# Stand-on mower with dump hopper

**Who needs it, and why**
- Landscaping crews mow and move mulch, soil and clippings on the same visit. They want one machine for both jobs that turns on the spot between beds.
- The product is a petrol stand-on zero-turn mower with a dump hopper at the front.

**Goals**
- Cut at least 1,200 mm in one pass.
- Cutting height from 45 mm or lower to 110 mm or higher, in steps of 10 mm or less.
- Hopper for at least 120 kg and 240 L, emptied in one dump without a shovel.
- No hand force above 220 N, either to raise the cutting deck or to dump a full hopper.
- Operators up to 90 kg; standing floor no more than 300 mm above the ground.
- At least 17 L of usable petrol.
- With operator and full hopper, at least 30% of the weight on the drive wheels.

**Limits**
- Ready for transport: 1,700 mm wide, 3,100 mm long, 560 kg dry.
- Blade tips no faster than 96.5 m/s, as the mower safety standards ask.
- Engine and blades stop when the operator steps off with the blades on; the engine can't be started with the blades on.
- Daily outdoor use in wet grass, grit and fertiliser.

**Must fit**
- The engine our dealers already stock: 18 kW at 3,600 rpm, vertical shaft of 28.575 mm with a 6.35 mm key, four feet on a 254 mm circle.

**Business**
- 1,500 a year.
- Works cost at most €4,500, engine included.

**Shop and suppliers**
- A mid-sized turf-equipment maker with its own fabrication, machining, finishing and assembly. Regional suppliers offer castings, forgings, stampings, extrusions, plastics and composites by all the usual processes, rubber, springs, upholstery, hydraulics, electrics and power-train parts.

**Design reasoning**

**Where the weight goes**

I measure from the drive axle, forwards. The operator belongs behind it and the hopper has to be in front, so the two loads balance across the wheels. I set the caster axles at 1,330 mm. A hopper load of 136 kg, my margin over the 120 kg asked, has its centre about 320 mm ahead of them and takes 136 × 320 / 1,330 = 33 kg off the drive wheels. A 90 kg operator standing 281 mm behind the axle puts 109 kg on.

The tub is 1,293 mm long over its rim. Placed wholly ahead of the casters, which reach 1,706 mm when they swing forward, it would make the machine about 3,450 mm long. So it sits over them, from 1,052 to 2,345 mm, and the whole is 2,800 mm long.

The standing floor hangs low behind the axle, at 242 mm. It is hinged at its front edge. Two light springs hold it off a presence switch, and two rubber buffers, 6 mm below its flanges, take the operator's weight.

For the drive I compare separate pumps, wheel motors and hoses with a pair of bought hydrostatic units that hold pump, motor, brake and hub in one case. The cost aim decides for the units. One belt from the engine turns both, and each steering lever works its own through a rod.

**Cutting 1,200 mm between the wheels**

The drive tyres end at 270 mm and the casters begin at 1,164 mm, which leaves 894 mm. A single 1,200 mm blade needs a round shell of about 1,230 mm, which would meet the drive tyres or the swivelling casters wherever it stands. Three 457 mm blades fit, with spindles 432 mm apart across the machine, and they cut 2 × 432 + 457 = 1,321 mm. The middle spindle stands 175 mm ahead of the others. The blades then overlap by 25 mm across the cut, while their corners still pass 4.6 mm apart. In one row, the same gap would leave an uncut strip. Play in the housings' bolt holes can take 2 mm of the 4.6 mm, so the blades' tolerances have to be worked out before release.

A 150 mm clutch pulley drives 140 mm spindle pulleys, so the blades turn at 3,600 × 75 / 70 = 3,857 rpm. The blade corners, at a radius of 230.7 mm, run at 93 m/s.

The clippings leave on the right under a rubber deflector. Lowered, it makes the machine about 1,750 mm wide, over the transport limit, so it is hinged and folds back onto the deck. Nothing yet keeps the blades off while it is folded: a switch in their circuit must do so before release.

The deck hangs from two cross shafts, joined by a tie link so that it stays level. One long lever turns both, and a pin in one of 14 holes stops it at steps of 6.35 mm. An electric actuator would spare the arm, but the cost aim rules it out; two long springs help instead. The deck belt lies 43 mm above the clutch's groove at the highest cut and 46 mm below it at the lowest. Splitting the tilt like this, with deep-grooved pulleys, is meant to let me keep one plain belt; its shortest run still slopes by up to 6°, so tracking and wear are to be tested.

That belt also pulls the deck sideways, by an estimated 1,100 N. The hanger links can't resist this, so the left strut becomes a wishbone with two deck lugs 200 mm apart.

**A tub that one person can tip**

Two steps of the tub's body, 0.95 × 0.65 × 0.195 m and 1.18 × 0.73 × 0.187 m, give about 280 L, or an estimated 270 L after walls and ribs. In 2 mm steel its roughly 2.4 m² would weigh 38 kg; in 4.2 mm polyethylene it weighs 10 kg. Mass and tipping effort both favour plastic. The front wall rises at 46°, so with the tub tipped by 90° it slopes down at 44°.

The tub stands on a steel cradle that pivots at the end of two 50 × 50 × 3 mm beams in S355. The worst case is a full load that sticks in the tipped tub: 1,335 N about 760 mm ahead of the receivers is 1.01 kNm. Two beams of 7,800 mm³ each see about 65 MPa, before the hopper's own weight and the blow as it falls onto its stop, which I have still to add. The beams slide into receivers clamped to the front cross member, so the hopper, once unlatched and tipped a little, comes off with two bolts.

I considered an electric ram for dumping. With its wiring and switches it works against the cost aim, so the hopper is tipped by hand with a wide handle, and a hook latch holds it down. This choice has a price, which I report below.

**Making 1,500 a year**

A press tool for a 1.4 m deck might cost €300,000. Over five years and 7,500 decks that is €40 each, and every change costs again. So deck, tower, covers and brackets are laser-cut and folded, with bend radii of at least one thickness, and the frame is sawn tube and laser-cut plate. The welds are MIG, and nearly all of this steel is powder-coated. The deck's top is 5 mm S355, with a 3 mm doubler under the spindles.

Other processes go where the shape needs them:
- Spindle housings are sand-cast iron, bored for two sealed 6205 bearings.
- Blades are 42CrMo4, hardened, with the bevel ground afterwards.
- The tub is injection-moulded, with draft, ribs and steps. A €200,000 mould would add €27 a tub, which I accept for a short cycle and an even wall.
- The fuel tank is rotomoulded and the four deck rollers are blow-moulded, as both are hollow.

I buy the engine, drives, clutch, wheels, belts, pulleys, bearings, switches and fasteners.

The tank stands in the tower in front of the operator and is filled through the console. A tube in the neck stops the filling 30 mm below the tank's top. That leaves 217 × 392 × 246 mm = 20.9 L, or about 20 L after corners and pickup. A rubber cup round the neck drains spills through a hose.

A relay is held either by the operator's weight on the platform, or by blades off and parking brake set. When it drops, it stops the engine and opens the clutch circuit. The starter gets current only with the blades off and the brake set.

**Order of assembly**

The frame is welded first; its caster tubes are welded to their arms and bored before the arms join it. Struts and lift shafts follow, then the tower with its tank, engine, drives, pump belt and clutch. Next come the lever's sector and the battery, controls, platform, wheels and hopper mount. The deck is fitted out on the bench and hung, and then gets its belt, covers, blades and deflector. The hopper goes on last.

**What the brief gets**

- Cut: met, 1,321 mm for 1,200 asked.
- Cutting height: met, 38 to 127 mm in 6.35 mm steps, for 45 to 110 mm in steps of 10. Below about 76 mm the two side rollers must first be set up to 40 mm higher, or they reach the ground.
- Hopper: designed for 136 kg and about 270 L; load and volume to be tested.
- Emptying without a shovel: to be tested. The front wall slopes at 44°, but its last 56 mm below the rim lie almost level when tipped and may hold some mulch. If so, the tub must tip further or the slope must reach the rim.
- Raising the deck: estimated at 160 N, to be tested.
- Dumping: missed. I estimate 315 N with 136 kg filling the tub and 375 N with soil on its floor. At 120 kg it is still above 220 N. It takes two hands, and past about 43° the load pulls the tub on and the operator must hold it back. Before release, springs must take about 200 N off the handle at first, which leaves 375 − 200 = 175 N and some room for a damper's drag, and this damper must slow the tub all the way, so that a full one needs no holding back and an empty one doesn't jump up when unlatched. Their forces and mounts have still to be worked out over the whole 90°, for a full and an empty tub. Both add cost, and the hand force is then to be measured with a full and an empty tub.
- Operator: the platform is designed for 1,000 N, to be tested. Floor height: met, 242 mm of 300 allowed.
- Petrol: met, about 20 L for 17.
- Weight on the drive wheels: estimated at 50%, to be weighed.
- Transport: size met, at 1,572 mm wide (limit 1,700) even with both casters turned outwards, and 2,800 mm long (limit 3,100). The mass is estimated at 500 kg, to be weighed.
- Blade tips: 93 m/s at 3,600 rpm, under the 96.5 allowed, but not shown at the engine's highest no-load speed. The governor must hold this below about 3,720 rpm.
- Stopping and starting: provided for in the circuit, to be tested. The relay waits 0.5 s, so that a bump doesn't stop the engine.
- Engine fit: met, with a 28.575 mm bore, 6.35 mm key and four holes on a 254 mm circle.
- Weather and wear: sealed or greased bearings on spindles and casters, and coated steel; to be tested.
- Works cost: not costed; parts and shop hours must be priced against €4,500 before release. Bought drive units, hand tipping, a hand-lifted deck and folded sheet serve it.

I also accept some smaller weaknesses. The belt's pull moves the deck about 4 mm to the left. Changing the pump belt means unclipping four control rods. The wheel hubs, brake arms, pump belt's idler and inner sides of the pump pulleys are open from below. The idler and pulleys can't stay so, as a hand can reach the running belt: before release a bolted cover must close them off. I have still to work out how the four control rods move through it, how it comes off for a new belt and where the drives' fans get their air, and the drives' cooling with it has to be tested. Ahead of the engine plate the deck belt is open from above and needs a cover too. The model doesn't have these covers yet, nor the springs and damper for the tub.

design.py (build123d, millimetres) builds the pieces and their assembly, and ends with product, the parts list, where each made piece names the folder of its shop programs. Its other words: bodies: what moves as one, the first standing still; joins: how the copies of a body hold; joints: a tree, each at 0 in the pose drawn; stops: copies that meet at the end of a range; loops: pins that close a linkage; couples: gears, screws, belts and cables; followers: pushed along until they touch; rolls: how it runs on the floor; springs: their two ends; cables: drawn only; order: each copy with the way it comes from, and how far; show: about six seconds of the product at work; along: threaded on before the wire is fixed; bends: pressed aside as the other moves; carries: the load of its use; yearly: how many are made in a year; spec: the ratings, loads, sizes and flows of such a product. Part 1 of 5:

FILE: design.py
"""Stand-on zero-turn mower with a front dump hopper. +x is forward, -y the discharge side, x = 0 the drive axle."""
from itertools import cycle, pairwise
from math import acos, asin, atan2, cos, degrees, dist, hypot, radians, sin, tan

from build123d import *


SIDES = (-1, 1)  # right, left
UP, DOWN, FORE, AFT, LEFT, RIGHT = (0, 0, 1), (0, 0, -1), (1, 0, 0), (-1, 0, 0), (0, 1, 0), (0, -1, 0)
CUT, KEEP, FLIP = Mode.SUBTRACT, Mode.INTERSECT, Rot(180, 0, 0)


def polar(r, angle, centre=(0, 0)):
    return centre[0] + r * cos(radians(angle)), centre[1] + r * sin(radians(angle))


def side(point, y=0):
    """A point (x, z) of the side view, at y."""
    return point[0], y, point[1]


def at(point, way=UP):
    return Plane(point, z_dir=way).location


def spot(place, *point):
    return tuple((place * Pos(*point)).position)


def both(y, *points):
    """Right and left places at points of the side view."""
    return [Pos(side(p, s * y)) for p in points for s in SIDES]


def across(y, *points, way=1):
    """The same with z pointing outward, or inward for way=-1."""
    return [Pos(side(p, s * y)) * Rot(-90 * s * way, 0, 0) for p in points for s in SIDES]


def raised(places, z):
    return [p * Pos(0, 0, z) for p in places]


def behind(places, grip):
    """Where the nuts of these bolts sit."""
    return [p * FLIP for p in raised(places, -grip)]


def on(datum, places):
    return [datum * p for p in places]


# ---- Sizes
SKIN, LIGHT, SHEET, PLATE, LUG, HEAVY, THICK = 2, 3, 4, 5, 6, 8, 12  # steel thicknesses
SEAT_FIT, BRONZE_FIT, PRESS_FIT = 0.02, 0.04, 0.09  # interference of bearings, of bronze bushes, and of nylon bushes and caps
M6_HOLE, M8_HOLE, M10_HOLE, M12_HOLE, M16_HOLE = 6.6, 9, 11, 13, 16.5
PIN, PIN_HOLE, PIN_SEAT = (16, 10), 16.4, 10.4  # a shoulder bolt's shoulder and thread, and the holes for each
SMALL_PIN, SMALL_HOLE, SMALL_SEAT = (12, 8), 12.4, 8.4
LINK_PLAY, SHORT_PIN, LONG_PIN = 0.5, 50, 70  # on each side of a link; shoulders that carry springs

# Frame
RAIL, CROSS, CASTER_ARM, SQUARE, ANGLE = (50, 70, 3), (70, 70, 4), (40, 70, 3), (40, 40, 3), (50, 50, 5)
FRAME_Y, BED_Z, REAR_X, RAIL_L = 340, 425, -110, 1350
RAIL_Y, INNER_Y, RAIL_Z, RAIL_TOP = FRAME_Y - RAIL[0] / 2, FRAME_Y - RAIL[0], BED_Z + RAIL[1] / 2, BED_Z + RAIL[1]
OUTER_Y, UNDER_Z = FRAME_Y + PLATE, BED_Z - LUG
CROSS_AT = Pos(1205, 0, 452) * Rot(0, 45, 0)
SKIRT_Z, FENDER_Z, FENDER_W = 170, 590, 60
FENDER = [(280, FENDER_Z), (-235, FENDER_Z), (-370, 500), (-450, 370)]
POST_X, POST_H, POST_PIN = 362, 125, (28, 92)
FOOT_BOLT_X = 1150
LOOM_D, LOOM_HOLES = 20, [(-85, -268, BED_Z), (625, -35, BED_Z), (REAR_X, -300, 195)]

# Wheels
WHEEL_R, WHEEL_Y, RIM_R, HUB_FACE, TREAD_BLOCKS = 270, 505, 127, 25, 54
STUDS = [polar(101.6 / 2, a) for a in range(0, 360, 90)]  # 1/2-20 studs on a 4 inch circle
CASTER_R, CASTER_RIM_R, TRAIL, FORK_W, FORK_Z = 166, 76, 105, 166, 388
SWIVEL_X, SWIVEL_Y, SWIVEL_D, SWIVEL_H, COLLAR_H, ARM_SPLAY, NIPPLE_Z = 1435, 515, 65, 135, 9, 33, 70
ARM_L = (SWIVEL_Y - FRAME_Y) / sin(radians(ARM_SPLAY))
SWIVEL_BEARING, SWIVEL_SEAL = (30, 55, 17, 13), (40, 55, 7)  # 32006 taper roller bearing: bore, outside, width, cup's width
CONE_ZS, CAP_BORE, STEM_L, STEM_FILLET = (8, 103), 56, 133, 1  # the cones' outer faces

# Hinged platform: two coil springs lift it off its switch, two rubber buffers carry the operator
PLATFORM_PIVOT, PLATFORM_XS, PLATFORM_Y, PLATFORM_DIP, PLATFORM_LIP, PLATFORM_SWING = (-140, 220), (-437, -125), 312, 58, 30, 6
BEARER_X, BEARER_L, GUIDE_X, SWITCH_X, REAR_TUBE_X, BUFFER_X, BUFFER = -310, 180, -240, -330, -378, -290, (40, 60)
PLUNGER_STROKE, BRAKE_STROKE = 20, 10

# Engine and drives
ENGINE_X, CRANK_D, CRANK_L, CRANK_KEY = 460, 28.575, 109.5, 6.35  # 1-1/8 inch crankshaft end with a 1/4 inch key
ENGINE_AT = Pos(ENGINE_X, 0, BED_Z)
ENGINE_FEET = [polar(127, a) for a in range(45, 360, 90)]  # 10 inch bolt circle
BANK, MUFFLER, GUARD_Z, GUARD_Y, STARTER, SOLENOID = 40, (505, 165), 272, 110, (-45, -165, 135), (-92, -150, 170)
BANKS = [Rot(0, 0, s * BANK) for s in SIDES]
REGULATOR, FUEL_VALVE = (-150, 0, 200), (285, 0, 180)  # their terminals
INTAKE, FILTER = [(235, -128, 470), (268, -178, 430), (385, -95, 368), (385, 0, 240), (310, 0, 240)], (-42, -143, 425)
PUMP_X, PUMP_Y, PUMP_R, CLUTCH_R, PULLEY_R, IDLER_R = 190, 153, 57, 75, 70, 50  # pitch radii
PUMP_BELT, DECK_BELT, BELT_RISE = (12.7, 8), (15.9, 10), 45  # A and B sections, and their distance from the plate
CRANK_SHOULDER, CLUTCH_TOP, CLUTCH_H, CLUTCH_BELT, DEEP_GROOVE = -9, -61, 86, -72, 6
CLUTCH_STOP = -95  # inside the pump belt's loop, so that this belt comes off over the clutch
STOP_D, STOP_L, STOP_PLAY = 16, 22 - CLUTCH_TOP - LUG, 1.5  # a loose pin, so that the coil's bearing isn't strained
PUMP_GUARD = (74, 160, 79)  # radius, arc, depth
DRIVE_BOLTS = [(x, WHEEL_R + z) for x in (-45, 45) for z in (-45, 45)]
HEEL_YS = (135, 195)  # bolts that tie each drive's inner end to the toe plate

# Deck, measured from its top between the outer spindles
DECK_X, DECK_Z, DECK_DEPTH, MOUTH_Y, DECK_BACK, DECK_NOSE = 770, 290, 175, -745, -275, 455
DECK_AT = Pos(DECK_X, 0, DECK_Z)
DECK_FRONT = [(260, MOUTH_Y), (300, -680), (360, -500), (370, -330), (DECK_NOSE, -125), (DECK_NOSE, 125), (370, 330), (360, 500), (295, 695), (0, 695)]
DECK_REAR = [DECK_FRONT[-1], (-150, 695), (DECK_BACK, 570), (DECK_BACK, 245), (-90, 130), (-90, -130), (DECK_BACK, -245), (DECK_BACK, MOUTH_Y)]
SPINDLES = [(25, -432), (200, 0), (25, 432)]
SPINDLE_BEARING, BEARING_GAP, SPACER_BUSH = (25, 33.6, 52, 15), 0.5, (32, 3)  # 6205: bore, inner ring, outside, width
BLADE_L, BLADE_W, BLADE_EDGE, BLADE_BEVEL, BLADE_LAND, CUT_HEIGHT = 457, 64, 120, 30, 0.5, 127
BLADE_Z, BLADE_DISC = CUT_HEIGHT - DECK_Z, (17, 39, 4)  # a DIN 6796 spring washer, pressed flat
HOUSING_TOP, HOUSING_END, HOUSING_D, FLANGE_D, FLANGE_H = 22, -125, 76, 130, 12
FLANGE_BOLTS = [polar(52, a) for a in range(45, 360, 90)]
HUB_H, SHAFT_TOP, BLADE_TAP, KEY, KEY_AT = 40, 93, (16, 32), (8, 7, 28), (8.5, 0, 42)  # DIN 6885 key
BAFFLE_R, BAFFLE_ARC = 243, 100
POST_BOLT, DECK_BOLT, WEAR_BAR = (-166, -75), (257, -649), (66, 30)
COVER_Y, COVER_L, COVER_W, COVER_H, COVER_BOLT = 461, 222, 370, 105, 202
STIFFENER, STIFFENER_AT, STIFFENER_SLANT = (6, 40, 380), (295, 300), 18
ROLLER_R, ROLLER_W, ROLLER_HUB, ROLLER_OUT, ROLLER_Z, ROLLER_SET = 64, 100, 70, 70, -175, 40
SIDE_BRACKET, NOSE_BRACKET_Y, SLEEVE = (310, 650), 102, (18, 2.5)
CHUTE_AT, CHUTE_W, HINGE_W, HINGE_RISE, CHUTE_T, CHUTE_KINK, CHUTE_FOLD = (35, -743, 35), 420, 340, 16, 6, 30, 45
CHUTE_SCREWS = [(x, 10) for x in (-110, 0, 110)]
HINGE_PLAYS = (LINK_PLAY, 2)  # the rear lug locates the hinge, and the front one leaves room for bending and welding

# Belt tensioners, each on the slack run that leaves the engine; an arm's line goes from its idler through its pivot to its spring pin
BOSS_D, BOSS_H, IDLER_H, SPRING_RISE, FIXED_IDLER = 40, 16, 42, 24, (65, -150)
POST_D, POST_FOOT, ARM_HUB_L, ARM_BUSH, ARM_W = 20, 10, 56, (25, 20, 32, 3), 40  # the hub's bushes lie on both sides of the belt
POST_TOP = POST_FOOT + ARM_HUB_L + 2 * ARM_BUSH[3] + 0.5
PUMP_PIVOT, PUMP_ARM, PUMP_ANCHOR = Pos(432, -100, UNDER_Z) * FLIP, [(-92, 7), (0, 0), (73, 22)], (-24, 180)
DECK_PIVOT, DECK_ARM, DECK_ANCHOR = Pos(92, 40), [(30, 105), (0, 0), (33, -140), (178, -150)], (58, -365)

# Deck lift, measured from its rear axle
LIFT_AXLES, LIFT_AXLE_D, LIFT_TUBE, EAR_Y = [(35, 514), (860, 514)], 20, (35, 6), 295
LIFT_AT = Pos(side(LIFT_AXLES[0]))
LIFT_ARM, ARM_RISE, LIFT_SWING, LEVER_LEAN, LEVER_W = 160, 8, 33, 20, 44
CRANK_Y, HANGER_Y, HANGER_L, EYE_T, TRUNNION_D = 270, 252, 200, 14, 22
ARM_TIP, TIE_PIN, SPRING_PIN = polar(LIFT_ARM, ARM_RISE), polar(80, 90 - LEVER_LEAN), polar(110, 95)
CRANK_FACE, LIFT_SPRING_Y = CRANK_Y + HEAVY / 2, 304
HANDLE_TUBE, HANDLE_FROM, HANDLE_TO, GUIDE_H, GUIDE_BORE, CATCH_R, BUTTON_PUSH, BUTTON_IN = (25, 2), 660, 897, 15, 8.5, 485, 15, 60
CATCH_PIN, CATCH_SLOT, LIFT_BUSH, SMALL_BUSH = (14, 64), 14.6, (25, 25), (20, 14)
CATCH_ROD_L = HANDLE_TO - BUTTON_IN + 16 - CATCH_R + CATCH_PIN[0] / 2
SPACER_L, LEVER_GAP, SPACER_TUBE = 29, 41, (18, 3)
LATCH_PLATE_YS = [FRAME_Y - 2 * SHEET - SPACER_L - k * (LEVER_GAP + SHEET) for k in (0, 1)]  # the lever runs between them
SECTOR_STAYS, SECTOR_TIE, SECTOR_FEET = [polar(525, 74), polar(345, 78)], polar(470, 29), [(90, 35), (240, 35)]
HEIGHT_STEP, HEIGHT_STEPS, HEIGHT_SET, HEIGHT_PIN, HEIGHT_HOLE, HEIGHT_RADII = 6.35, 14, 6, (18, 10), 10.6, (393, 412, 431, 450)
STRUT_AT, STRUT_L, STRUT_W, STRUT_RISE = (110, 215), 350, 36, 8
WISHBONE_SPAN, WISHBONE_W, WISHBONE_EAR = 200, 55, 120

# Tower and controls
TOWER_Y, CONSOLE_X, CONSOLE_Z = 245, 453, 1172
TOWER_IN = TOWER_Y - SHEET
TOWER_FEET, FOOT_Y = (-60, 280), 216
BRACE_BOLT, WALL_BOLTS, CONSOLE_SCREW = (417, 1059), [(246, 1058), (45, 715)], (165, 1070)
BACK_LEAN, BACK_TOP = 25, (130, 1150)
BACK_AT = Pos(side(BACK_TOP)) * Rot(0, BACK_LEAN - 90, 0)  # x runs up the back wall, z toward the operator
PAD_L, PAD_W, PAD_R, BOARD_T, VINYL_T = 500, 440, 45, 15, 1.5
PAD_SCREWS, PAD_PILOT = [(x, s * 130) for x in (-30, -450) for s in SIDES], 3.5
PIVOT, PIVOT_D, HUB_TUBE, BRAKE_HUB_L, LEVER_HUB_L = (315, 1045), 16, (25, 3), 87, 190
PIVOT_AT = Pos(side(PIVOT))
LEVER_TUBE, LEVER_BEND, LEVER_Y, LEVER_SPREAD = (18, 2), 36, 203, 30
BAR_D, BAR_BEND, BAR_FOOT, BAR_LEAN = 20, 40, (321, 1062), 15
BAR_BOLTS = [polar(r, 90 - BAR_LEAN, BAR_FOOT) for r in (20, 90)]
ROD_D, ROD_BEND, ROD_END, ROD_ARM, ARM_OFFSET, ROD_LOW, DRIVE_ARM = 8, 12, 16, 45, 13, 290, 50
ROD_X, ROD_YS = PIVOT[0] - ROD_ARM, (70, 20)  # drive rods, brake rods
ROD_L, ROD_THREAD, SOCKET_L = PIVOT[1] - ROD_LOW - 2 * ROD_END, 22, 30
THROTTLE, THROTTLE_SCREWS, THROTTLE_W, THROTTLE_LEAN = (392, 1130), [(0, -20), (0, 20)], 16, 8
BRAKE_D, BRAKE_L, BRAKE_SWING = 12, 150, 20
BRAKE_AT, BRAKE_CORNER, BRAKE_BARREL, RELAY_Y = Pos(PIVOT[0], 0, 1148), (30, 22), 20, -55  # switch, detent and relay under the console
DETENT, DETENT_BALL, DETENT_STROKE, DETENT_NOSE, DETENT_BACK = (16, 24), 10, 3.5, 7, 6.5  # the ball presses on the set handle from behind
DETENT_Y = ((BRAKE_D + DETENT_BALL) ** 2 / 4 - DETENT_BACK ** 2) ** 0.5
PANEL_D, PANEL_HOLES, FUSE_AT = 20.5, [(345, -140), (260, -140)], (355, 55, -50)  # blade switch, key switch
TANK, TANK_X, TANK_WALL, SHELF_Z, SHELF_LIP, STRAP_X, STRAP_BOLT, STRAP_W, LINER = (225, 400, 280), 137, 4, 630, 68, 135, 225, 30, 6
FILLER, FILLER_D, RISER, OUTLET, OUTLET_D, FUEL_TAP = (63, -55), 50, (84, 210), (50, -140), 12, (20, 0, 19)
NECK_H, FILL_LIMIT, CUP_R, CUP_L, CUP_DEPTH, CUP_WALL, CUP_BORE, DRAIN, DRAIN_BORE = 58, 30, 45, 50, 36, 3, 53, (0, 66, -56), 7
BOX_AT, BOX_L, BOX_W, BOX_H, BOX_SCREWS = Pos(59, -526, FENDER_Z), 246, 186, 165, [(20, 38), (190, 38)]
BATTERY, POST_RISE, TRAY_H, CLINCH_HOLE = (197, 132, 160), 23, 60, 8.7  # BCI group U1, to its lid
TRAY_L, LID_XS, LID_H, LID_TABS, LID_TAB_W, LID_SLOT = BATTERY[0] + 2 * SKIN + 1, (25, 232), 215, (80, 170), 20, 6

# Hopper
BEAM, RECEIVER, BEAM_Y, BEAM_Z, BEAM_X, BEAM_L, RECEIVER_L, HITCH = (50, 50, 3), (60, 60, 4.5), 75, 375, 1180, 595, 135, 70
MOUNT_L, MOUNT_W, CLAMP_Y, CLAMP_PITCH, CLAMP_T = 122, 310, 135, 84, 15
DUMP, DUMP_SWING, BRACKET_Y, BRACKET_BEND = (1840, 665), 90, 218.5, 12  # 3 of play on each side for the bracket's bends
BRACKET_FOOT, CHANNEL, CHANNEL_X = BEAM_Z + BEAM[1] / 2 - DUMP[1], (50, 36), -84
CRADLE, CRADLE_X, CRADLE_L, CRADLE_Y, CRADLE_BARS, VENT_D = (40, 50, 2.5), 1230, 760, 243.5, (340, 740), 8
TUB_SLEEVE, TUB_HOLE = (14, 2.5), 20  # the tub can swell and shrink round its sleeves
TUB_X, TUB_Z, TUB_H, TUB_STEP, TUB_WALL, TUB_BLEND, RIM_H, TUB_FLOOR, TUB_SLOPE = 1160, 690, 382, 195, 4.2, 1.5, 50, 842, 46
TUB_RIBS, TUB_POCKETS, TUB_BOLTS, HAND_HOLD = (345, 720), (150, 525, 900), (1300, 1910), (1040, 1100)
REST_X, REST_Y, REST_Z, CATCH_Z, CATCH_D = 1170, 280, TUB_Z - ANGLE[2], 570, 16
LATCH, LATCH_Y, LATCH_GRIP, LATCH_PINS = (REST_X, 660), -172, (-220, 275), [(38, -36), (-27, -40)]
DUMP_TUBE, DUMP_BEND = (25, 2), 50

# Travels
LEVER_SWING, LATCH_SWING, CHUTE_SWING, THROTTLE_SWING, KEY_TURN, KNOB_PULL = (-12, 19), 14, 180, 40, 90, 8
ARM_SWINGS = [(-12, 25), (-6, 9)]  # from a belt stretched by 20 mm to 30 mm of slack for fitting it

# Coil springs: outside, wire, working coils, free length
PLATFORM_COIL, PUMP_COIL, DECK_COIL = (30, 4, 8, 74), (40, 4, 18, 140), (42, 4.5, 20, 165)
LIFT_COIL, BUTTON_COIL, LATCH_COIL = (32, 4.5, 72, 390), (16, 1.5, 32, 210), (20, 2, 16, 66)

# Heights of the platform; at the end of its swing its floor lies on the rear tube's round corner
FLOOR_Z = PLATFORM_PIVOT[1] + LIFT_TUBE[0] / 2
PLATFORM_Z = FLOOR_Z + PLATFORM_DIP
BEARER_Z = PLATFORM_Z + SHEET - LONG_PIN
TUBE_CORNER = SQUARE[0] / 2 - 2 * SQUARE[2]
REAR_TUBE_Z = (PLATFORM_PIVOT[1] - TUBE_CORNER + (REAR_TUBE_X - TUBE_CORNER - PLATFORM_PIVOT[0]) * tan(radians(PLATFORM_SWING))
               + (LIFT_TUBE[0] / 2 - 2 * SQUARE[2]) / cos(radians(PLATFORM_SWING)))

# Centre lines of bent rods and tubes
BAR_PATH = [side(BAR_FOOT, BAR_D / 2 - TOWER_IN), side(polar(208, 90 - BAR_LEAN, BAR_FOOT), BAR_D / 2 - TOWER_IN), (405, 0, 1296)]
BAR_PATH += [(x, -y, z) for x, y, z in BAR_PATH[1::-1]]
HEIGHT_PIN_PATH = [(0, 90, 0), (0, -20, 0), side(polar(55, 60), -20)]
DUMP_PATH = [(0, -235, 0), (-145, -235, 0), (-320, -200, 308)]
DUMP_PATH += [(x, -y, z) for x, y, z in DUMP_PATH[::-1]]


def lever_path(s):
    """Rear grip, round the hub, front grip."""
    apex = (-LEVER_BEND, -LEVER_BEND / tan(radians(LEVER_SPREAD / 2)))
    legs = [(-LEVER_BEND, 225), apex, polar(366, 90 - LEVER_SPREAD, apex)]
    return [(-28, s * 8, 255), *(side(p, s * LEVER_Y) for p in legs), (165, s * 8, 206)]


def lever_swing(k):
    """The lift lever's angle with the deck k steps below the top."""
    return ARM_RISE - degrees(asin((ARM_TIP[1] - k * HEIGHT_STEP) / LIFT_ARM))


def height_hole(k):
    r = HEIGHT_RADII[(k - 1) % len(HEIGHT_RADII)]
    return polar(r, 90 - LEVER_LEAN - lever_swing(k) - degrees(asin((LEVER_W / 2 + 5) / r)))


HEIGHT_HOLES = [height_hole(k + 1) for k in range(HEIGHT_STEPS)]


# ---- Features
def outline(points, r=0, mode=Mode.ADD):
    """A polygon with corners of radius r; a third number is a corner's own radius."""
    face = Face(Wire.make_polygon([p[:2] for p in points]))
    for x, y, radius in ((*p, r)[:3] for p in points):
        if radius:
            face = face.fillet_2d(radius, [min(face.vertices(), key=lambda v: hypot(v.X - x, v.Y - y))])
    add(face, mode=mode)


def patch(xs, ys, r=0, mode=Mode.ADD):
    outline([(xs[0], ys[0]), (xs[1], ys[0]), (xs[1], ys[1]), (xs[0], ys[1])], r, mode)


def holes(d, *points, mode=CUT):
    with Locations(*points):
        Circle(d / 2, mode=mode)


def strip(points, t, r=None):
    """The section of a bent sheet that lies left of the points, with inside radius r."""
    r, near, far = r or t, [], []
    ways = [(Vector(b) - Vector(a)).normalized() for a, b in pairwise(points)]
    for (x, y), a, b in zip(points, ways[:1] + ways, ways + ways[-1:]):
        mitre = (a + b) * t / (1 + a.dot(b))
        radii = (0, 0) if a is b else (r + t, r) if a.cross(b).Z > 0 else (r, r + t)
        near.append((x, y, radii[0]))
        far.insert(0, (x - mitre.Y, y + mitre.X, radii[1]))
    outline(near + far)


def mirrored(points):
    """A symmetric run of points from its first half."""
    return points + [(-x, *rest) for x, *rest in reversed(points)]


def box_section(w, h, wall):
    RectangleRounded(w, h, 2 * wall)
    RectangleRounded(w - 2 * wall, h - 2 * wall, wall, mode=CUT)


def angle_section(w, h, wall):
    outline([(0, 0), (w, 0), (w, wall), (wall, wall), (wall, h), (0, h)])


def rod(d, length, start=(0, 0, 0), way=UP, mode=Mode.ADD):
    add(Solid.make_cylinder(d / 2, length, Plane(start, z_dir=way)), mode=mode)


def bore(d, depth, start=(0, 0, 0), way=UP):
    rod(d, depth, start, way, CUT)


def block(xs, ys, zs, r=0, mode=Mode.ADD):
    box = Solid.make_box(xs[1] - xs[0], ys[1] - ys[0], zs[1] - zs[0], Plane((xs[0], ys[0], zs[0])))
    add(box.fillet(r, box.edges()) if r else box, mode=mode)


def turned(profile, mode=Mode.ADD):
    """Revolves points (radius, z) about z."""
    with BuildSketch(Plane.XZ) as half:
        outline(profile)
    revolve(half.sketch, Axis.Z, mode=mode)


def blend(part, low, high, r):
    """Rounds the sharp edges between two heights."""
    normals = {}
    for face in part.faces():
        for edge in face.edges().filter_by_position(Axis.Z, low, high):
            normals.setdefault(edge, []).append(face.normal_at(edge @ 0.5))
    fillet([edge for edge, ways in normals.items() if ways[0].dot(ways[-1]) < 0.98], r)

def swept(path, bend, d, wall=0):
    """A rod or tube along a centre line."""
    with BuildLine() as line:
        FilletPolyline(*path, radius=bend)
    with BuildSketch(Plane(path[0], z_dir=Vector(path[1]) - Vector(path[0]))) as section:
        Circle(d / 2)
        if wall:
            Circle(d / 2 - wall, mode=CUT)
    sweep(section.sketch, line.wire())


def tube(section, length, bush=None):
    """A length of tube, plain or reamed at both ends for a bush."""
    with BuildPart() as p:
        rod(section[0], length)
        bore(section[0] - 2 * section[1], length)
        if bush:
            bore(bush[0], bush[1] + 3)
            bore(bush[0], bush[1] + 3, (0, 0, length), DOWN)
    return p.part

def hooked(coil, length):
    """A tension spring, hooked round pins along y; its length is taken to the middle of the wire."""
    outer, wire = coil[:2]
    r = (outer - wire) / 2
    with BuildPart() as p:
        with Locations((0, 0, 1.6 * r)):
            add(tube(coil, length - 3.2 * r))
        with Locations((0, 0, r), (0, 0, length - r)):
            Torus(r, wire / 2, rotation=(90, 0, 0))
        rod(2 * outer, length, mode=KEEP)
    return p.part


def box_tube(section, length, plane):
    with BuildPart() as p:
        with BuildSketch(plane):
            box_section(*section)
        extrude(amount=length)
    return p.part


def bar(d, length, tap=0):
    """A round bar, its ends tapped or plain."""
    with BuildPart() as p:
        rod(d, length)
        if tap:
            bore(tap, 3 * tap)
            bore(tap, 3 * tap, (0, 0, length), DOWN)
    return p.part


# ---- Frame
def make_rail():
    with BuildPart() as p:
        add(box_tube(RAIL, RAIL_L + RAIL[1], Plane.YZ))
        split(bisect_by=Plane((RAIL_L, 0, 0), z_dir=(-1, 0, -1)))
        for d, depth in ((M10_HOLE, RAIL[1]), (SPACER_TUBE[0] + 0.5, RAIL[2])):
            bore(d, depth, (FOOT_BOLT_X - REAR_X, 0, RAIL[1] / 2), DOWN)
    return p.part


def make_rail_cap():
    with BuildPart() as p:
        with BuildSketch():
            RectangleRounded(96, RAIL[0] - 2, 5)
        extrude(amount=SHEET)
    return p.part


def make_cross_member():
    return box_tube(CROSS, 2 * INNER_Y, Plane.XZ)


def make_caster_arm():
    with BuildPart() as p:
        add(box_tube(CASTER_ARM, -ARM_L - 20, Plane.YZ.offset(-20)))
        split(bisect_by=Plane((-ARM_L, 0, 0), z_dir=polar(1, 90 - ARM_SPLAY)))
        Hole(SWIVEL_D / 2)
    return p.part


def seat(d, face, floor):
    """The N7 bore for a bearing's outer ring, from its lead-in to its shoulder."""
    r = (d - SEAT_FIT) / 2
    return [(d / 2 + 0.5, face), (r, face + (0.8 if floor > face else -0.8)), (r, floor), (d / 2 - 3, floor)]


SWIVEL_BORES = [[(CAP_BORE / 2, SWIVEL_H), *seat(SWIVEL_BEARING[1], CONE_ZS[1], CONE_ZS[1] - SWIVEL_BEARING[2])],
                seat(SWIVEL_BEARING[1], 0, CONE_ZS[0] + SWIVEL_BEARING[2])]


def make_swivel_tube():
    with BuildPart() as p:
        turned([(SWIVEL_D / 2, 0), (SWIVEL_D / 2, SWIVEL_H), *SWIVEL_BORES[0], *SWIVEL_BORES[1][::-1]])
        bore(6, 15, (*polar(SWIVEL_D / 2, 180), NIPPLE_Z), FORE)
    return p.part


def make_tie_down():
    with BuildPart() as p:
        with BuildSketch():
            outline([(-52, 0), (0, 0), polar(165, ARM_SPLAY), (*polar(8, 90 + ARM_SPLAY, polar(165, ARM_SPLAY)), 2), (70, 66, 40), (20, 80, 40), (-55, 72, 35)])
            patch((-30, 30), (28, 60), 15, CUT)
        extrude(amount=LUG / 2, both=True)
    return p.part


def make_engine_plate():
    with BuildPart() as p:
        with BuildSketch():
            patch((REAR_X, ENGINE_X + 190), (-RAIL_Y, RAIL_Y), 5)
            patch((ROD_X - 16, ROD_X + 16), (-105, 105), 10, CUT)
            for s in SIDES:
                patch((110, 228), (s * 230, s * 284), 10, CUT)
                holes(M10_HOLE, *[(x, s * FOOT_Y) for x in TOWER_FEET])
            with Locations((ENGINE_X, 0)):
                holes(90, (0, 0))
                holes(M10_HOLE, *ENGINE_FEET)
            holes(12, spot(PUMP_PIVOT, *PUMP_ANCHOR)[:2])
            holes(LOOM_D, *[q[:2] for q in LOOM_HOLES[:2]])
        extrude(amount=LUG)
    return p.part


def make_side_plate():
    with BuildPart() as p:
        with BuildSketch(Plane.XZ):
            outline([*FENDER, (FENDER[-1][0], SKIRT_Z), (135, SKIRT_Z), (135, 290), (265, BED_Z + 8), (400, BED_Z + 8), (400, RAIL_TOP - 8), (345, RAIL_TOP + 15)], 8)
            patch((-22, 22), (100, WHEEL_R + 22), 21, CUT)  # the axle comes in from below
            holes(M10_HOLE, *DRIVE_BOLTS)
            holes(PIN_SEAT, STRUT_AT)
            holes(LIFT_AXLE_D + 0.5, PLATFORM_PIVOT)
            with Locations(LIFT_AXLES[0]):
                holes(LIFT_AXLE_D + 0.5, (0, 0))
                holes(M10_HOLE, *SECTOR_FEET)
        extrude(amount=PLATE / 2, both=True)
    return p.part


def make_fender():
    with BuildPart() as p:
        with BuildSketch(Plane.XZ):
            strip(FENDER, SHEET)
        extrude(amount=FENDER_W / 2, both=True)
    return p.part


def make_toe_plate():
    with BuildPart() as p:
        with BuildSketch(Plane.YZ):
            patch((-FRAME_Y, FRAME_Y), (0, FENDER_Z - SKIRT_Z - 10), 3)
            holes(LOOM_D, (LOOM_HOLES[2][1], LOOM_HOLES[2][2] - SKIRT_Z))
            holes(M10_HOLE, *[(s * y, WHEEL_R - SKIRT_Z) for y in HEEL_YS for s in SIDES])
        extrude(amount=-SHEET)
    return p.part


def make_pivot_plate():
    with BuildPart() as p:
        with BuildSketch(Plane.XZ):
            outline([(-215, -82, 30), (215, -82, 20), (215, -35, 22), (90, -22, 60), (12, 42, 32), (-110, -20, 80), (-265, -28, 12)])
            holes(LIFT_AXLE_D + 0.5, (0, 0))
            with Locations((-100, -54), (52, -54)):
                SlotOverall(52, 16, mode=CUT)
        extrude(amount=PLATE / 2, both=True)
    return p.part


def make_pivot_ear():
    foot = RAIL_TOP - LIFT_AXLES[0][1]
    with BuildPart() as p:
        with BuildSketch(Plane.XZ):
            outline([(-65, foot), (80, foot), (80, foot + 8), (12, 52, 28), (-65, foot + 8)])
            holes(LIFT_AXLE_D + 0.5, (0, 0))
        extrude(amount=PLATE / 2, both=True)
    return p.part


def make_spring_post():
    with BuildPart() as p:
        with BuildSketch():
            angle_section(*ANGLE)
        extrude(amount=POST_H)
        bore(PIN_SEAT, ANGLE[2], side(POST_PIN), LEFT)
        bore(PIN_SEAT, ANGLE[2], (0, *POST_PIN), FORE)
    return p.part


def make_bearer(s):
    with BuildPart() as p:
        with BuildSketch(Plane.YZ):
            angle_section(*ANGLE)
        extrude(amount=BEARER_L / 2, both=True)
        for d, x in ((SMALL_SEAT, GUIDE_X), (12, SWITCH_X), (8, BUFFER_X)):
            bore(d, ANGLE[2], (s * (x - BEARER_X), FRAME_Y - PLATFORM_Y, 0))
    return p.part


def make_rear_tube():
    return box_tube(SQUARE, 2 * (FRAME_Y - ANGLE[2]), Plane.XZ)


def make_platform():
    rear, front = PLATFORM_XS
    with BuildPart() as p:
        with BuildSketch(Plane.YZ.offset(rear)):
            strip(mirrored([(5 - FRAME_Y, 0), (-275, 0), (-275, -PLATFORM_DIP)]), SHEET)
        extrude(amount=front - rear)
        with BuildSketch(Plane.XZ):
            strip([(rear - 8, -PLATFORM_DIP - PLATFORM_LIP), (rear - 8, -PLATFORM_DIP), (rear + 8, -PLATFORM_DIP)], SHEET)
        extrude(amount=260, both=True)
        with BuildSketch(), Locations(*both(PLATFORM_Y, (GUIDE_X + 4.5, 0))):
            SlotCenterToCenter(9, SMALL_PIN[0] + 2)
        extrude(amount=SHEET, mode=CUT)
        with Locations((front - 165, 0)), GridLocations(70, 75, 4, 7):
            Hole(12)
    return p.part


def make_platform_tube():  # keeps the platform from twisting
    return tube(LIFT_TUBE, 2 * FRAME_Y - 7, LIFT_BUSH)


def make_platform_spring():
    return tube(PLATFORM_COIL, PLATFORM_Z - BEARER_Z)


def make_clutch_stop():
    return bar(STOP_D, STOP_L)


ARM_POST = [(POST_D / 2 - 1, POST_TOP), (POST_D / 2, POST_TOP - 1), (POST_D / 2, POST_FOOT), (BOSS_D / 2, POST_FOOT), (BOSS_D / 2, 0)]


def make_arm_boss():  # the post on which a tensioner swings
    with BuildPart() as p:
        turned([(0, POST_TOP), *ARM_POST, (0, 0)])
        bore(10, 26, (0, 0, POST_TOP), DOWN)
    return p.part


def make_arm_hub():
    return tube(LIFT_TUBE, ARM_HUB_L, ARM_BUSH)


def make_idler_boss():
    return make_ring(10, BOSS_D, BOSS_H + HEAVY)


def make_pump_idler_arm(line=PUMP_ARM):
    with BuildPart() as p:
        with BuildSketch():
            Circle(30)
            for a, b in pairwise(line):
                SlotCenterPoint((Vector(a) + b) / 2, a, ARM_W)
            holes(LIFT_TUBE[0] + 0.3, (0, 0))
            holes(PIN_SEAT, line[0], line[-1])
        extrude(amount=HEAVY)
    return p.part


def make_deck_idler_arm():
    return make_pump_idler_arm(DECK_ARM)


def make_pump_spring():
    return hooked(PUMP_COIL, IDLER_SPRING_LS[0])


def make_deck_spring():
    return hooked(DECK_COIL, IDLER_SPRING_LS[1])


# ---- Casters
def make_fork():
    with BuildPart() as p:
        with BuildSketch(Plane.YZ):
            strip(mirrored([(FORK_W / 2 + THICK, -260), (FORK_W / 2 + THICK, 0)]), THICK, 20)
        extrude(amount=150, both=True)
        with BuildSketch(Plane.XZ):
            outline([(36, 5), (36, -46, 50), (-72, -244, 10), (-144, -244, 12), (-36, -37, 15), (-36, 5)])
            holes(M12_HOLE, (-TRAIL, CASTER_R - FORK_Z))
        extrude(amount=FORK_W, both=True, mode=KEEP)
        Hole(10.15)
    return p.part


SEAL_R, STEM_R = SWIVEL_SEAL[0] / 2, SWIVEL_BEARING[0] / 2
STEM = [(9, -COLLAR_H - THICK - 4), (10, -COLLAR_H - THICK - 3), (10, -COLLAR_H), (SEAL_R, -COLLAR_H), (SEAL_R, CONE_ZS[0] - 1.5), (SEAL_R - 0.8, CONE_ZS[0]),
        (STEM_R, CONE_ZS[0], STEM_FILLET), (STEM_R, CONE_ZS[1] - 2), (STEM_R - 0.5, CONE_ZS[1] - 1), (10, CONE_ZS[1] - 1), (10, STEM_L - 1), (9, STEM_L)]


def make_stem():
    with BuildPart() as p:
        turned([(0, STEM[0][1]), *STEM, (0, STEM_L)])
    return p.part


# ---- Deck
def spindle_holes():
    with Locations(*SPINDLES):
        holes(HOUSING_D + 4, (0, 0))
        holes(M10_HOLE, *FLANGE_BOLTS)
    holes(12, FIXED_IDLER)


def make_deck_top():
    with BuildPart() as p:
        with BuildSketch():
            outline([(*DECK_FRONT[0], 0), *DECK_FRONT[1:-1], *DECK_REAR[1:-1], (*DECK_REAR[-1], 0)], 2 * PLATE)
            spindle_holes()
            holes(M8_HOLE, DECK_BOLT, *[(a * COVER_BOLT, b * COVER_Y) for a in SIDES for b in SIDES])
            holes(12, spot(DECK_PIVOT, *DECK_ANCHOR)[:2])
        extrude(amount=-PLATE)
    return p.part


def make_doubler():
    with BuildPart() as p:
        with BuildSketch():
            outline([(-75, -500), (68, -500), (274, 0), (68, 500), (-75, 500), (52, 190), (40, 0), (52, -190)], 30)
            spindle_holes()
        extrude(amount=-LIGHT)
    return p.part


def make_front_skirt(line=DECK_FRONT):
    with BuildPart() as p:
        with BuildSketch():
            strip(line, PLATE)
        extrude(amount=PLATE - DECK_DEPTH)
    return p.part


def make_rear_skirt():
    return make_front_skirt(DECK_REAR)


def make_baffle(r=BAFFLE_R, arc=BAFFLE_ARC, depth=DECK_DEPTH - PLATE):
    with BuildPart() as p:
        with BuildSketch(Plane.XZ):
            patch((r, r + LIGHT), (-depth, 0))
        revolve(axis=Axis.Z, revolution_arc=arc)
    return p.part


def make_pump_guard():  # keeps hands off a pump's pulley and fan
    return make_baffle(*PUMP_GUARD)


def make_discharge_frame():
    with BuildPart() as p:
        with BuildSketch(Plane.XZ):
            outline([(DECK_BACK - 3, 0, 5), (DECK_BACK, -110), (-255, -182), (-186, -192), (-145, -125), (-140, -36, 6),
                     (190, -36), (190, -194), (260, -194), (263, 0, 25)], 12)
            holes(M8_HOLE, POST_BOLT)
        extrude(amount=LUG)
    return p.part


def make_discharge_baffle():
    """Leads the clippings on from the rear baffle to the mouth."""
    x, y = polar(BAFFLE_R + 6, 180 + BAFFLE_ARC / 2, SPINDLES[0])
    with BuildPart() as p:
        with BuildSketch(Plane.XY.offset(-PLATE)):
            strip([(POST_BOLT[0] - 35, MOUTH_Y), (POST_BOLT[0] + 23, MOUTH_Y), (x + LIGHT, y)], LIGHT)
        extrude(amount=PLATE + 12 - DECK_DEPTH)
        bore(M8_HOLE, LIGHT, side(POST_BOLT, MOUTH_Y), LEFT)
    return p.part


def make_wear_bar():
    with BuildPart() as p:
        Box(WEAR_BAR[0], PLATE, WEAR_BAR[1])
    return p.part


def make_stiffener():
    with BuildPart() as p:
        Box(STIFFENER[0], STIFFENER[2], STIFFENER[1])
    return p.part


HANGER_PIN = LIFT_AXLES[0][1] + ARM_TIP[1] - HANGER_L - DECK_Z  # above the deck


def make_deck_lug(rise=HANGER_PIN, hole=SMALL_SEAT, foot=(-18, 18)):
    with BuildPart() as p:
        with BuildSketch(Plane.XZ):
            outline([(foot[0], -rise), (foot[1], -rise), (16, 16, 14), (-16, 16, 14)])
            holes(hole, (0, 0))
        extrude(amount=LUG / 2, both=True)
    return p.part


def make_hinge_lug():
    return make_deck_lug(CHUTE_AT[2], SMALL_HOLE, (-8, 30))


def make_hanger_arm():
    wall = DECK_X + DECK_BACK - LIFT_AXLES[0][0] - ARM_TIP[0]
    with BuildPart() as p:
        with BuildSketch(Plane.XZ):
            outline([(-18, -12, 14), (wall, -HANGER_PIN - 110), (wall, -HANGER_PIN), (wall + 30, -HANGER_PIN), (wall + 20, 20 - HANGER_PIN, 8), (-18, 20, 14)])
            holes(SMALL_SEAT, (0, 0))
        extrude(amount=LUG / 2, both=True)
    return p.part


STRUT_END = polar(STRUT_L, STRUT_RISE, STRUT_AT)
WISHBONE_EYE = (STRUT_L, WISHBONE_SPAN + PLATE / 2, 0)


def make_strut_lug():
    return make_deck_lug(DECK_X + DECK_BACK - STRUT_END[0], PIN_SEAT, (-20, 50))


def make_strut():
    with BuildPart() as p:
        with BuildSketch(Plane.XZ):
            SlotCenterPoint((STRUT_L / 2, 0), (0, 0), STRUT_W)
            holes(PIN_HOLE, (0, 0), (STRUT_L, 0))
        extrude(amount=LUG / 2, both=True)
    return p.part


def make_strut_brace(drilled=True):  # makes a wishbone of the left strut, which holds the deck sideways against the belt's pull
    half, flush, edge = STRUT_W / 2, LUG / 2, WISHBONE_EYE[1]
    nose, notch = STRUT_L + half, STRUT_L - 25
    heel = nose - WISHBONE_EAR
    with BuildPart() as p:
        with BuildSketch(Plane.YZ):
            strip([(-WISHBONE_W, -half - PLATE), (edge, -half - PLATE), (edge, half)], PLATE)
        extrude(amount=nose)
        with BuildSketch():
            outline([(0, flush), (0, -25), (120, -WISHBONE_W, 100), (300, -WISHBONE_W, 40), (STRUT_L, -25), (STRUT_L, flush), (notch, flush), (notch, 40, 40),
                     (nose, edge - 25, 40), (nose, edge, 0), (heel, edge, 0), (heel, edge - 25, 40), (160, flush, 60)], 4)
        extrude(amount=STRUT_W, both=True, mode=KEEP)
        fillet(p.edges().filter_by(Axis.Y).group_by(Axis.Z)[-1], 15)
        if drilled:
            bore(M16_HOLE, PLATE, WISHBONE_EYE, RIGHT)
    return p.part


def make_side_bracket():
    with BuildPart() as p:
        with BuildSketch(Plane.XZ):
            outline([(0, -10), (0, -DECK_DEPTH), (50, ROLLER_Z - 22, 15), (ROLLER_OUT + 22, ROLLER_Z - 22, 18), (ROLLER_OUT + 22, -85, 25), (8, -10)])
            holes(M12_HOLE, (ROLLER_OUT, -100))
            with Locations((ROLLER_OUT, ROLLER_Z + ROLLER_SET / 2)):
                SlotCenterToCenter(ROLLER_SET, 12.5, rotation=90, mode=CUT)  # the roller is set higher for a low cut
        extrude(amount=LUG / 2, both=True)
    return p.part


def make_nose_bracket():
    with BuildPart() as p:
        with BuildSketch(Plane.XZ):
            outline([(-85, 0), (0, 0), (0, -DECK_DEPTH), (ROLLER_OUT + 24, -160, 20), (ROLLER_OUT + 24, -80, 40), (15, 22, 30), (-60, 40, 12), (-85, 15)])
            holes(M12_HOLE, (ROLLER_OUT, ROLLER_Z + ROLLER_SET))
        extrude(amount=LUG / 2, both=True)
    return p.part


def make_roller(wall=4):
    with BuildPart() as p:
        with BuildSketch(Plane.XZ) as half:
            holes(2 * ROLLER_R, (0, ROLLER_W / 2), mode=Mode.ADD)
            outline([(9.4, 0, 4.5), (70, 0), (70, ROLLER_W), (22, ROLLER_W, 5), (19, ROLLER_HUB, 6), (9.4, ROLLER_HUB)], mode=KEEP)
            fillet(half.vertices().group_by(Axis.X)[-1], 10)
            if wall:
                offset(amount=-wall, mode=CUT)
        revolve(axis=Axis.Z)
        add(Solid.make_cone(1.6, 5, 5, Plane((ROLLER_R, 0, ROLLER_W / 2), z_dir=AFT)), mode=CUT)  # blow hole
    return p.part


def make_side_sleeve():
    return tube(SLEEVE, ROLLER_HUB + 1)


def make_nose_sleeve():
    return tube(SLEEVE, 2 * NOSE_BRACKET_Y)


def make_belt_cover():
    with BuildPart() as p:
        with BuildSketch(Plane.XZ.offset(-COVER_L / 2)):
            strip(mirrored([(COVER_BOLT + 16, SKIN), (COVER_W / 2, SKIN), (COVER_W / 2, COVER_H - 45), (COVER_W / 2 - 45, COVER_H)]), SKIN)
        extrude(amount=COVER_L - 6)
        with BuildSketch(Plane.YZ):
            strip([(0, COVER_H), (-COVER_L / 2, COVER_H), (-COVER_L / 2, 3)], SKIN)
        extrude(amount=COVER_W / 2 - 50, both=True)
        with GridLocations(2 * COVER_BOLT, 0, 2, 1):
            Hole(M8_HOLE / 2)
    return p.part


HOUSING = [(HOUSING_D / 2, HOUSING_TOP), (HOUSING_D / 2, FLANGE_H), (FLANGE_D / 2, FLANGE_H), (FLANGE_D / 2, 0), (HOUSING_D / 2, 0), (HOUSING_D / 2 - 4, HOUSING_END)]
HOUSING_BORES = [seat(SPINDLE_BEARING[2], HOUSING_TOP, HOUSING_TOP - SPINDLE_BEARING[3]),
                 seat(SPINDLE_BEARING[2], HOUSING_END, HOUSING_END + SPINDLE_BEARING[3] + BEARING_GAP)]  # the lower bearing stops on the spacer, clear of its shoulder

def make_spindle_housing():
    with BuildPart() as p:
        turned([*HOUSING, *HOUSING_BORES[1], *HOUSING_BORES[0][::-1]])
        with Locations(*FLANGE_BOLTS):
            Hole(M10_HOLE / 2)
    return p.part

SHAFT = [(19, BLADE_Z + PLATE), (19, HOUSING_END - 8), (16, HOUSING_END - 5), (16, HOUSING_END), (12.5, HOUSING_END),
         (12.5, HOUSING_TOP + HUB_H - 3), (12, HOUSING_TOP + HUB_H - 2), (10, HOUSING_TOP + HUB_H - 2), (10, SHAFT_TOP - 2), (8, SHAFT_TOP)]


def make_spindle_shaft():
    with BuildPart() as p:
        turned([(0, SHAFT[0][1]), *SHAFT, (0, SHAFT_TOP)])
        bore(*BLADE_TAP, (0, 0, SHAFT[0][1]))
        with Locations(KEY_AT):
            add(make_key(*KEY), mode=CUT)
    return p.part


def make_bearing_spacer():
    return tube(SPACER_BUSH, HOUSING_TOP - HOUSING_END - 2 * SPINDLE_BEARING[3])


def make_blade():
    edge, tip = BLADE_W / 2, BLADE_L / 2
    with BuildPart() as p:
        block((-tip, tip), (-edge, edge), (0, PLATE))
        for end in (Plane.YZ, Plane.YZ.rotated((0, 0, 180))):
            with BuildSketch(end.offset(tip)):
                strip([(0, 0), (edge + 8, 0), polar(30, 35, (edge + 8, 0))], PLATE, 2 * PLATE)
            extrude(amount=-100)
            with BuildSketch(end.offset(tip)):
                patch((edge, 3 * edge), (0, 30))
            extrude(amount=-12, mode=CUT)
            with BuildSketch(end.offset(tip)):
                outline([(-edge, BLADE_LAND), polar(12, BLADE_BEVEL, (-edge, BLADE_LAND)), (-edge, 8)])
            extrude(amount=-BLADE_EDGE, mode=CUT)
        Hole(8.15)
    return p.part


def make_hinge_strip():
    heel = (8 - CHUTE_AT[2] + 8 * sin(radians(CHUTE_FOLD))) / cos(radians(CHUTE_FOLD))
    with BuildPart() as p:
        with BuildSketch(Plane.XZ):
            strip(mirrored([(HINGE_W / 2, -40), (HINGE_W / 2, HINGE_RISE + LIGHT)]), LIGHT)
        extrude(amount=16, both=True)
        with BuildSketch(Plane.YZ):
            patch((-16, 16), (-15, 40), 12)
            SlotCenterPoint((-4, heel / 2), (0, 0), 16)  # this heel stops the folded deflector on the deck
            holes(SMALL_SEAT, (0, 0))
        extrude(amount=HINGE_W, both=True, mode=KEEP)
        with BuildSketch(Plane.XY.offset(HINGE_RISE)):
            patch((-140, 140), (-21, 35), 4)
        extrude(amount=LIGHT)
        with Locations(*CHUTE_SCREWS):
            Hole(M8_HOLE / 2)
    return p.part


CHUTE_ROOT = (42, HINGE_RISE)
CHUTE_TIP = polar(240, -CHUTE_KINK, CHUTE_ROOT)
CHUTE_WING = [CHUTE_ROOT, (*polar(178, 32, CHUTE_ROOT), 18), (*polar(245, -11, CHUTE_ROOT), 30), CHUTE_TIP]


def make_deflector():
    with BuildPart() as p:
        with BuildSketch(Plane.YZ):
            strip([(-2, HINGE_RISE), CHUTE_ROOT, CHUTE_TIP][::-1], CHUTE_T)
        extrude(amount=CHUTE_W / 2, both=True)
        with BuildSketch(Plane.YZ.offset(-CHUTE_W / 2), Plane.YZ.offset(CHUTE_W / 2 - CHUTE_T)):
            outline([*CHUTE_WING, polar(3, -90 - CHUTE_KINK, CHUTE_TIP), polar(3, -90, CHUTE_ROOT)])
        extrude(amount=CHUTE_T)
        with BuildSketch():
            for s in SIDES:
                patch((s * 135, s * CHUTE_W), (-20, 36), 8)
            holes(M8_HOLE, *CHUTE_SCREWS, mode=Mode.ADD)
        extrude(amount=HINGE_RISE, mode=CUT)
    return p.part


# ---- Deck lift
def make_lift_tube():
    return tube(LIFT_TUBE, 2 * EAR_Y - 7, LIFT_BUSH)


def make_lift_axle():
    return bar(LIFT_AXLE_D, 2 * OUTER_Y, 10)


def crank_holes():
    holes(LIFT_TUBE[0] + 0.3, (0, 0))
    holes(TRUNNION_D + 0.4, ARM_TIP)
    holes(PIN_SEAT, TIE_PIN)


CRANK_ARM = [(68, 42, 25), (186, 52, 24), (186, -4, 24), (20, -30, 60), (-32, -30, 28)]


def make_lift_crank():
    with BuildPart() as p:
        with BuildSketch(Plane.XZ):
            outline([*CRANK_ARM, (-32, 138, 20), (52, 112, 35)])
            crank_holes()
            holes(PIN_SEAT, SPRING_PIN)
        extrude(amount=HEAVY / 2, both=True)
    return p.part


def catch_slot(spare):
    with Locations(polar(CATCH_R - BUTTON_PUSH / 2, 90 - LEVER_LEAN)):
        SlotOverall(BUTTON_PUSH + CATCH_PIN[0] + spare, CATCH_SLOT, rotation=90 - LEVER_LEAN, mode=CUT)


def make_lift_lever():
    def edge(r, off):
        return polar(off, -LEVER_LEAN, polar(r, 90 - LEVER_LEAN))
    half = LEVER_W / 2
    with BuildPart() as p:
        with BuildSketch(Plane.XZ):
            outline([*CRANK_ARM, (-32, 15, 40), (*edge(200, -half), 100), (*edge(560, -half), 100), edge(740, -15),
                     edge(740, 15), (*edge(560, half), 100), (*edge(160, half), 60)], 5)
            crank_holes()
            catch_slot(4)
        extrude(amount=HEAVY / 2, both=True)
    return p.part


def make_tie_link():
    length = LIFT_AXLES[1][0] - LIFT_AXLES[0][0]
    with BuildPart() as p:
        with BuildSketch(Plane.XZ):
            outline([(-18, 18, 16), (190, 18), (400, -35), (560, -40), (740, 16), (length + 18, 18, 16),
                     (length + 18, -18, 16), (750, -20), (570, -92), (390, -86), (180, -20), (-18, -18, 16)], 250)
            holes(PIN_HOLE, (0, 0), (length, 0))
        extrude(amount=LUG)
    return p.part


TRUNNION_HEAD = CRANK_FACE + 0.5 - HANGER_Y
TRUNNION = [(10, -14), (TRUNNION_D / 2, -13), (TRUNNION_D / 2, TRUNNION_HEAD), (17, TRUNNION_HEAD), (17, TRUNNION_HEAD + 4)]


def make_trunnion():
    with BuildPart() as p:
        turned([(0, TRUNNION[0][1]), *TRUNNION, (0, TRUNNION[-1][1])])
        bore(M12_HOLE, TRUNNION_D, (0, -TRUNNION_D / 2, 0), LEFT)
    return p.part


def make_lift_handle():
    return tube(HANDLE_TUBE, HANDLE_TO - HANDLE_FROM)


def make_rod_guide():
    return make_ring(GUIDE_BORE, HANDLE_TUBE[0], GUIDE_H)


def make_catch_rod():
    return bar(ROD_D, CATCH_ROD_L)


def make_catch_pin():  # lies in the lever's slot and in both latch plates
    with BuildPart() as p:
        rod(*CATCH_PIN, (0, -CATCH_PIN[1] / 2, 0), LEFT)
        Hole(ROD_D / 2)
    return p.part


BUTTON = [(9.7, -BUTTON_IN), (10.2, 0.5 - BUTTON_IN), (10.2, BUTTON_PUSH), (12, BUTTON_PUSH), (12, BUTTON_PUSH + 15), (10, BUTTON_PUSH + 17)]


def make_button():
    with BuildPart() as p:
        turned([(0, -BUTTON_IN), *BUTTON, (0, BUTTON[-1][1])])
        bore(ROD_D, ROD_THREAD, (0, 0, -BUTTON_IN))
    return p.part


def make_button_spring():
    return tube(BUTTON_COIL, BUTTON_SPRING_L)


def make_lift_spring():
    return hooked(LIFT_COIL, LIFT_SPRING_L)


def make_sector():
    with BuildPart() as p:
        with BuildSketch(Plane.XZ):
            outline([(125, 515), (165, 535), (299, 440, 300), (394, 330, 300), (468, 178),
                     (380, 140), (320, 112), (305, 10), (45, 10), (15, 70), (15, 245), (60, 307, 60)], 12)
            holes(M10_HOLE, *SECTOR_STAYS, SECTOR_TIE, *SECTOR_FEET)
            holes(8, (153, 448), (153, 428), (193, 440), (248, 428))
            holes(HEIGHT_HOLE, *HEIGHT_HOLES)
            with Locations(*[spot(LIFT_AT.inverse() * BOX_AT, x, 0, LID_H + 0.5 - LID_SLOT / 2)[::2] for x in LID_TABS]):
                RectangleRounded(LID_TAB_W + 6, LID_SLOT, 1, mode=CUT)  # for the battery clamp's tabs
        extrude(amount=SHEET)
    return p.part


def make_latch_plate():
    with BuildPart() as p:
        with BuildSketch(Plane.XZ):
            outline([polar(322, 82), polar(545, 76.5), polar(545, 71), (*polar(520, 57), 300), (*polar(510, 41), 300), polar(492, 26),
                     polar(355, 26), (*polar(355, 55), 200)], 12)
            with BuildLine(mode=Mode.PRIVATE) as path:
                CenterArc((0, 0), CATCH_R - BUTTON_PUSH, 90.1 - LEVER_LEAN - LIFT_SWING, LIFT_SWING)
            SlotArc(path.wire(), CATCH_PIN[0] + 2, mode=CUT)  # the catch runs here
            catch_slot(0)  # transport notch
            holes(M10_HOLE, *SECTOR_STAYS, SECTOR_TIE)
            holes(HEIGHT_HOLE, *HEIGHT_HOLES)
        extrude(amount=SHEET)
    return p.part


def make_short_spacer():
    return tube(SPACER_TUBE, SPACER_L)


def make_long_spacer():
    return tube(SPACER_TUBE, LEVER_GAP)


def make_tower_spacer():
    return tube(SPACER_TUBE, LATCH_PLATE_YS[1] - TOWER_Y)


# ---- Tower and controls
def make_tower_plate(s):
    with BuildPart() as p:
        with BuildSketch(Plane.YZ):
            strip([(s * (FOOT_Y - 20), BED_Z), (s * TOWER_Y, BED_Z), (s * TOWER_Y, CONSOLE_Z)][::s], SHEET)
        extrude(amount=500, both=True)
        with BuildSketch(Plane.XZ):
            outline([(-104, 400), (0, 400), (0, 612, 50), (235, 612, 30), (235, 400), (320, 400), (320, 880), (338, 920), (275, 985, 35), (312, 1024, 20), (458, 1034, 6),
                     (455, 1108), (433, 1169), (260, 1169), (222, 1097), (224, 1050), (160, 1038), (70, 850), (-104, 590)], 12)
            holes(M8_HOLE, PIVOT, BRACE_BOLT, *WALL_BOLTS, *BAR_BOLTS)
            if s < 0:
                with Locations(LIFT_AXLES[0]):
                    holes(M10_HOLE, *SECTOR_STAYS)
            else:
                with Locations(THROTTLE):
                    holes(M6_HOLE, *THROTTLE_SCREWS)
        extrude(amount=FRAME_Y, both=True, mode=KEEP)
        with Locations(*[(x, s * FOOT_Y, BED_Z) for x in TOWER_FEET]):
            Hole(M10_HOLE / 2)
    return p.part


def make_tank_shelf():
    with BuildPart() as p:
        with BuildSketch(Plane.XZ):
            strip(mirrored([(-TANK[0] / 2 - LINER - LIGHT, z) for z in (SHELF_LIP, -LIGHT)]), LIGHT)
        extrude(amount=TOWER_IN, both=True)
        with Locations(*[(STRAP_X - TANK_X, s * STRAP_BOLT) for s in SIDES]):
            Hole(M8_HOLE / 2)
    return p.part


def tank_shape(inset):
    """A riser leads the filler up through the console."""
    with BuildPart() as p:
        Box(*[size - 2 * inset for size in TANK])
        fillet(p.edges(), 35 - inset)
        rod(RISER[0] - 2 * inset, TANK[2] / 2 + RISER[1] - inset, FILLER)
        fillet(p.edges().sort_by(Axis.Z)[-1], 8 - inset)
        blend(p.part, 0, TANK[2], 8 + inset)
    return p.part
